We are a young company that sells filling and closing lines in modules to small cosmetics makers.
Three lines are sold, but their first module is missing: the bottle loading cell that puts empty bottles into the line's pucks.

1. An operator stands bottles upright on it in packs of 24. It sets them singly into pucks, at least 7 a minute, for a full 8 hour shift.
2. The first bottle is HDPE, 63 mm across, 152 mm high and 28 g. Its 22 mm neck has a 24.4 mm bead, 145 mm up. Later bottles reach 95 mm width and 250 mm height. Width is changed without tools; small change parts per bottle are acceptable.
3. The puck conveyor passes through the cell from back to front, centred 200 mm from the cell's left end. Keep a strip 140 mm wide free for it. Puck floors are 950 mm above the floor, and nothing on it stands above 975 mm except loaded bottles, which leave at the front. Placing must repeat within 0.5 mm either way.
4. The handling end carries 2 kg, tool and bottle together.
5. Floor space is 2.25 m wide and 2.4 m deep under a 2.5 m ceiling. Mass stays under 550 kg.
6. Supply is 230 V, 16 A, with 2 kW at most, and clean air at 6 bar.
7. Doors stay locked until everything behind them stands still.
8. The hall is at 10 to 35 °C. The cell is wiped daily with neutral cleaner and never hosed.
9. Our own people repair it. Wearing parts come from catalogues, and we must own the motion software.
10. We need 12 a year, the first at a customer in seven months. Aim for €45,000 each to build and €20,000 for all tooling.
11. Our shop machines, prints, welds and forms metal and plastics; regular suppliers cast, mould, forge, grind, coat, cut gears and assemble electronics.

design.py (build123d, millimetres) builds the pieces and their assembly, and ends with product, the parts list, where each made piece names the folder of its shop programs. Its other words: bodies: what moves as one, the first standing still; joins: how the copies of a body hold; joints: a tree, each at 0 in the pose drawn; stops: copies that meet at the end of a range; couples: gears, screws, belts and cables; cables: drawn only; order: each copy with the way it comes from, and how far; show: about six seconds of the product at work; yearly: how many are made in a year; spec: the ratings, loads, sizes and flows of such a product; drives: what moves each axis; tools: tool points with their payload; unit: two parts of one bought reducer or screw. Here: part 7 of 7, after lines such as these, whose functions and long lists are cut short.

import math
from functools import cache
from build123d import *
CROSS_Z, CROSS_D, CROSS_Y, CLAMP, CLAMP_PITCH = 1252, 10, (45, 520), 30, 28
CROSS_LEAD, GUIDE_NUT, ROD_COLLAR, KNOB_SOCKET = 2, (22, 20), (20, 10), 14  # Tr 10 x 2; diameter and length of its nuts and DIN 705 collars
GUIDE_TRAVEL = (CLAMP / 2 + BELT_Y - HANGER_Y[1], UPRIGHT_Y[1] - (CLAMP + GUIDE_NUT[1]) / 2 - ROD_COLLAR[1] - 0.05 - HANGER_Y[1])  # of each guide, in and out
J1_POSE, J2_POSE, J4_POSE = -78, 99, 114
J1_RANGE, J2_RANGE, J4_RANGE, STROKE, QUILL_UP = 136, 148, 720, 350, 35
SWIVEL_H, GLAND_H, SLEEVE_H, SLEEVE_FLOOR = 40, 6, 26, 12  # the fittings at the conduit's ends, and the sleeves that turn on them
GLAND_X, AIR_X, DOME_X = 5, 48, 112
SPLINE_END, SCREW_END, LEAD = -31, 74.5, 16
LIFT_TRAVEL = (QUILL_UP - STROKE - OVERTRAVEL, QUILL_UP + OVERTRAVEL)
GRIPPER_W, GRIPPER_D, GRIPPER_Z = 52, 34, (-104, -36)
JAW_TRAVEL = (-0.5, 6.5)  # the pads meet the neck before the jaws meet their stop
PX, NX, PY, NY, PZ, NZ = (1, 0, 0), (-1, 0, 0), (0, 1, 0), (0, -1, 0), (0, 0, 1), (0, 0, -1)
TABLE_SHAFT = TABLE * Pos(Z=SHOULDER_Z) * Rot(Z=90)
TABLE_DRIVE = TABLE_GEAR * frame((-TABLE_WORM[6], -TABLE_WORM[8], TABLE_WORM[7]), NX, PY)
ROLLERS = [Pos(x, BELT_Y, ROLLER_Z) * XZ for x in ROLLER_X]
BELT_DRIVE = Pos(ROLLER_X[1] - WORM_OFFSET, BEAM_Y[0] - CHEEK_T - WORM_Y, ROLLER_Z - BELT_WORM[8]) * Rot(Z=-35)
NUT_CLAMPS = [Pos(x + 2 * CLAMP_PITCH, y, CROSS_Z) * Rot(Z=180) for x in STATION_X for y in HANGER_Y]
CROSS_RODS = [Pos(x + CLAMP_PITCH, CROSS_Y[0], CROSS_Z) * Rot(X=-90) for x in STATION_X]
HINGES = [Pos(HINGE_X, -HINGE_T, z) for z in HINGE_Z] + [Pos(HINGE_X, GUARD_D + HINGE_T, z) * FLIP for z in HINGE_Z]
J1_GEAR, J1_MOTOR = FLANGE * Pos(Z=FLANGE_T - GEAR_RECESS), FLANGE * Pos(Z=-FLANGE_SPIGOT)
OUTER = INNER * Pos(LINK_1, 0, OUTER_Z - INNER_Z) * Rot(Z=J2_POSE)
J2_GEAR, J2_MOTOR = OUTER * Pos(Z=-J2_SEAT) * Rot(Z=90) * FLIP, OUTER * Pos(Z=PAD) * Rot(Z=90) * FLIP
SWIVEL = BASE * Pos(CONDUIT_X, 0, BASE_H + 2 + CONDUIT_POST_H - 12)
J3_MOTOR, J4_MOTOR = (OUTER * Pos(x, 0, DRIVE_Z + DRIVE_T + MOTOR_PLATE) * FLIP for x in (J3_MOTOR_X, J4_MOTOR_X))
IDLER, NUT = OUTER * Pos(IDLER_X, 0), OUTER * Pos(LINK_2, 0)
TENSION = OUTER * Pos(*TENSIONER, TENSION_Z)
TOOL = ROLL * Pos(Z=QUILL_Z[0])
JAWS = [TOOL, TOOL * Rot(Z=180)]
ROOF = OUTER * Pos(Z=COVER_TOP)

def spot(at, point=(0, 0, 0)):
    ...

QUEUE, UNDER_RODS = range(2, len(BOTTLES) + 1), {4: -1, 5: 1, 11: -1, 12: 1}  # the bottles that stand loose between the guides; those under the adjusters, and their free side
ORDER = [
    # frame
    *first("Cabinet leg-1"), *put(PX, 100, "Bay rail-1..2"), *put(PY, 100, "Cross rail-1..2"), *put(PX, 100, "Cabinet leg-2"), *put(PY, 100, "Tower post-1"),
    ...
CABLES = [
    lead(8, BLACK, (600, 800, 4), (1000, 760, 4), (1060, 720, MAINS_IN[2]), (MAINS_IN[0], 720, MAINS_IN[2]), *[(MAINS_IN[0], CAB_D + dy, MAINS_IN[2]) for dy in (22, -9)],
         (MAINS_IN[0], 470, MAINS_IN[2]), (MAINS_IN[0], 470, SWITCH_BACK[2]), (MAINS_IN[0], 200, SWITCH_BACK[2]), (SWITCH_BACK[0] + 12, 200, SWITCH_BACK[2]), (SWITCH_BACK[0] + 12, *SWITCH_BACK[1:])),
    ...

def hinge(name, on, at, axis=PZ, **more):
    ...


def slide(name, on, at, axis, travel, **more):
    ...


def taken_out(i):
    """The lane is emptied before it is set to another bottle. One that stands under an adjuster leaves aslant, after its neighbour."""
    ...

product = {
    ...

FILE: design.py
    "joints": [  # shoulder, elbow and lift have the arm's own ranges; in this cell the controller's zone keeps the tool off guard and conveyor
        hinge("shoulder", "frame", J1_GEAR, moves="inner link", range=[-J1_RANGE - J1_POSE, J1_RANGE - J1_POSE]),
        hinge("elbow", "inner link", OUTER * Pos(Z=-20), moves="outer link", range=[-J2_RANGE - J2_POSE, J2_RANGE - J2_POSE]),
        hinge("roll", "outer link", NUT, moves="spline nut", range=[-J4_RANGE - J4_POSE, J4_RANGE - J4_POSE]),
        slide("lift", "spline nut", NUT, PZ, LIFT_TRAVEL, moves="quill"),
        slide("right jaw", "quill", JAWS[0] * Pos(15, 0, GRIPPER_Z[0] - 5), PX, JAW_TRAVEL),
        slide("left jaw", "quill", JAWS[1] * Pos(15, 0, GRIPPER_Z[0] - 5), PX, JAW_TRAVEL),
        hinge("J1 rotor", "frame", J1_MOTOR), hinge("J2 rotor", "outer link", J2_MOTOR, NZ), hinge("J3 rotor", "outer link", J3_MOTOR, NZ), hinge("J4 rotor", "outer link", J4_MOTOR, NZ),
        hinge("screw nut", "outer link", NUT * Pos(Z=50)), hinge("idler", "outer link", IDLER * Pos(Z=20)), hinge("tension roller", "outer link", TENSION * Pos(Z=5)),
        hinge("belt", "frame", ROLLERS[1], moves="drive roller"), hinge("tail roller", "frame", ROLLERS[0]), hinge("belt rotor", "frame", BELT_DRIVE),
        hinge("table", "frame", TABLE_SHAFT, NZ, moves="disc"), hinge("table rotor", "frame", TABLE_DRIVE),
        hinge("door", "frame", HINGES[1], NZ, range=[0, 180], holds_by="hand"),  # shut, each door is held by its lock, whose bolt is left out
        hinge("rear door", "frame", HINGES[4], NZ, range=[0, 180], holds_by="hand"),
        hinge("swivel sleeve", "frame", SWIVEL * Pos(Z=SWIVEL_H + 5), slack=True), hinge("gland sleeve", "outer link", ROOF * Pos(GLAND_X, 0, GLAND_H + 5), slack=True),
        *[taken_out(i) for i in QUEUE],
        hinge("outer knob", "frame", CROSS_RODS[1], range=[travel * 360 / CROSS_LEAD for travel in GUIDE_TRAVEL], holds_by=["Cross rod-2", "Guide nut-3"]), hinge("inner knob", "frame", CROSS_RODS[0]),
        slide("front guide", "frame", NUT_CLAMPS[2] * Pos(X=CLAMP_PITCH), PY, GUIDE_TRAVEL), slide("rear guide", "frame", NUT_CLAMPS[3] * Pos(X=CLAMP_PITCH), NY, GUIDE_TRAVEL),
    ],
    "stops": [
        {"joint": "lift", "at": LIFT_TRAVEL[1], "between": ["Quill buffer-1", "Spline nut-1"]},
        {"joint": "lift", "at": LIFT_TRAVEL[0], "between": ["Quill buffer-2", "Screw nut-1"]},
        *[{"joint": jaw, "at": at, "between": [f"Gripper jaw-{i}", "Gripper body-1"]} for i, jaw in ((1, "right jaw"), (2, "left jaw")) for at in JAW_TRAVEL],
        {"joint": "door", "at": 0, "between": ["Door strike-1", "Door catch-1"]},
        {"joint": "door", "at": 0, "between": ["Lock pin-1", "Guard lock-1"]},
        {"joint": "door", "at": 180, "between": ["Hinge door leaf-2", "Hinge post leaf-1"]},
        {"joint": "rear door", "at": 0, "between": ["Lock pin-2", "Guard lock-2"]},
        {"joint": "rear door", "at": 180, "between": ["Hinge door leaf-5", "Hinge post leaf-3"]},
        {"joint": "outer knob", "at": GUIDE_TRAVEL[0] * 360 / CROSS_LEAD, "between": ["Nut clamp-3", "Nut clamp-4"]},
        {"joint": "outer knob", "at": GUIDE_TRAVEL[1] * 360 / CROSS_LEAD, "between": ["Guide nut-4", "Rod collar-3"]},
    ],
    "couples": [
        {"follows": "J1 rotor", "drive": "shoulder", "ratio": -50, "between": ["J1 wave generator-1", "J1 flexspline-1"], "unit": True},
        {"follows": "J2 rotor", "drive": "elbow", "ratio": 50, "between": ["J2 wave generator-1", "J2 flexspline-1"], "unit": True},
        {"follows": "screw nut", "drive": "lift", "ratio": -360 / LEAD, "between": ["Screw nut-1", "Quill-1"], "unit": True},  # it also turns one to one with the roll
        {"follows": "J3 rotor", "drive": "screw nut", "between": ["J3 pulley-1", "Nut pulley-2"], "belt": "J3 belt-1"},
        {"follows": "idler", "drive": "roll", "between": ["Small idler pulley-1", "Nut pulley-1"], "belt": "J4 second belt-1"},
        {"follows": "tension roller", "drive": "idler", "between": ["Tension bearing outer-1", "Small idler pulley-1"], "belt": "J4 second belt-1", "crossed": True},
        {"follows": "J4 rotor", "drive": "idler", "between": ["J4 pulley-1", "Large idler pulley-1"], "belt": "J4 first belt-1"},
        {"follows": "tail roller", "drive": "belt", "between": ["Tail roller-1", "Drive roller-1"], "belt": "Belt-1"},
        {"follows": "belt rotor", "drive": "belt", "ratio": 30, "between": ["Belt motor rotor-1", "Belt worm wheel-1"], "unit": True},
        {"follows": "table rotor", "drive": "table", "ratio": 100, "between": ["Table motor rotor-1", "Table worm wheel-1"], "unit": True},
        {"follows": "front guide", "drive": "outer knob", "ratio": CROSS_LEAD / 360, "between": ["Guide nut-3", "Cross rod-2"], "unit": True},
        {"follows": "rear guide", "drive": "outer knob", "ratio": CROSS_LEAD / 360, "between": ["Guide nut-4", "Cross rod-2"], "unit": True, "left": True},
        {"follows": "inner knob", "drive": "front guide", "ratio": 360 / CROSS_LEAD, "between": ["Cross rod-1", "Guide nut-1"], "unit": True},  # the hand turns both knobs to the same count
    ],
    "drives": [
        {"joint": "shoulder", "by": ["J1 motor-1", "J1 rotor-1"], "rated": 25, "peak": 56, "speed": 456},  # the reducer's ratings; the motor gives more
        {"joint": "elbow", "by": ["J2 motor-1", "J2 rotor-1"], "rated": 16, "peak": 34, "speed": 456},
        {"joint": "lift", "by": ["J3 motor-1", "J3 rotor-1"], "rated": 150, "peak": 450, "speed": 800, "brake": True, "with": "roll"},
        {"joint": "roll", "by": ["J4 motor-1", "J4 rotor-1"], "rated": 1.6, "peak": 4.8, "speed": 6000},
        {"joint": "right jaw", "by": ["Gripper body-1", "Gripper jaw-1"], "rated": 45, "peak": 45, "speed": 100},
        {"joint": "left jaw", "by": ["Gripper body-1", "Gripper jaw-2"], "rated": 45, "peak": 45, "speed": 100},
        {"joint": "belt", "by": ["Belt motor-1", "Belt motor rotor-1"], "rated": 11, "peak": 18, "speed": 265},
        {"joint": "table", "by": ["Table motor-1", "Table motor rotor-1"], "rated": 55, "peak": 90, "speed": 60},
    ],
    "tools": [{"on": "Tool clamp-1", "at": spot(TOOL), "payload_kg": 2}],
    "cables": CABLES,
    "order": ORDER,
    "show": [
        {"move": {"shoulder": 19.6, "elbow": 13.6, "roll": 12, "belt": 250, "table": 40}, "seconds": 1},
        # belt and table stand still from the grip until the bottle is clear, so that the queue does not push the next one over
        {"move": {"lift": -55}, "seconds": 0.6},
        {"move": {"lift": 20}, "seconds": 0.5},
        {"move": {"shoulder": -2.3, "elbow": -38.7, "roll": 90, "belt": 480, "table": 75}, "seconds": 0.9},
        {"move": {"shoulder": -45, "elbow": -2, "roll": 182, "belt": 660, "table": 105}, "seconds": 0.7},
        {"move": {"lift": -200, "belt": 840, "table": 135}, "seconds": 0.7},
        {"move": {"right jaw": JAW_TRAVEL[1], "left jaw": JAW_TRAVEL[1], "belt": 915, "table": 147}, "seconds": 0.3},
        {"move": {"right jaw": 0, "left jaw": 0, "lift": 0, "belt": 1095, "table": 175}, "seconds": 0.7},
        {"move": {"shoulder": -2.3, "elbow": -38.7, "roll": 90, "belt": 1245, "table": 200}, "seconds": 0.6},
        {"move": {"shoulder": 0, "elbow": 0, "roll": 0, "belt": 1395, "table": 225}, "seconds": 0.6},
    ],
    "spec": {"grams": 420000, "volts": 230, "watts": 2000},
}
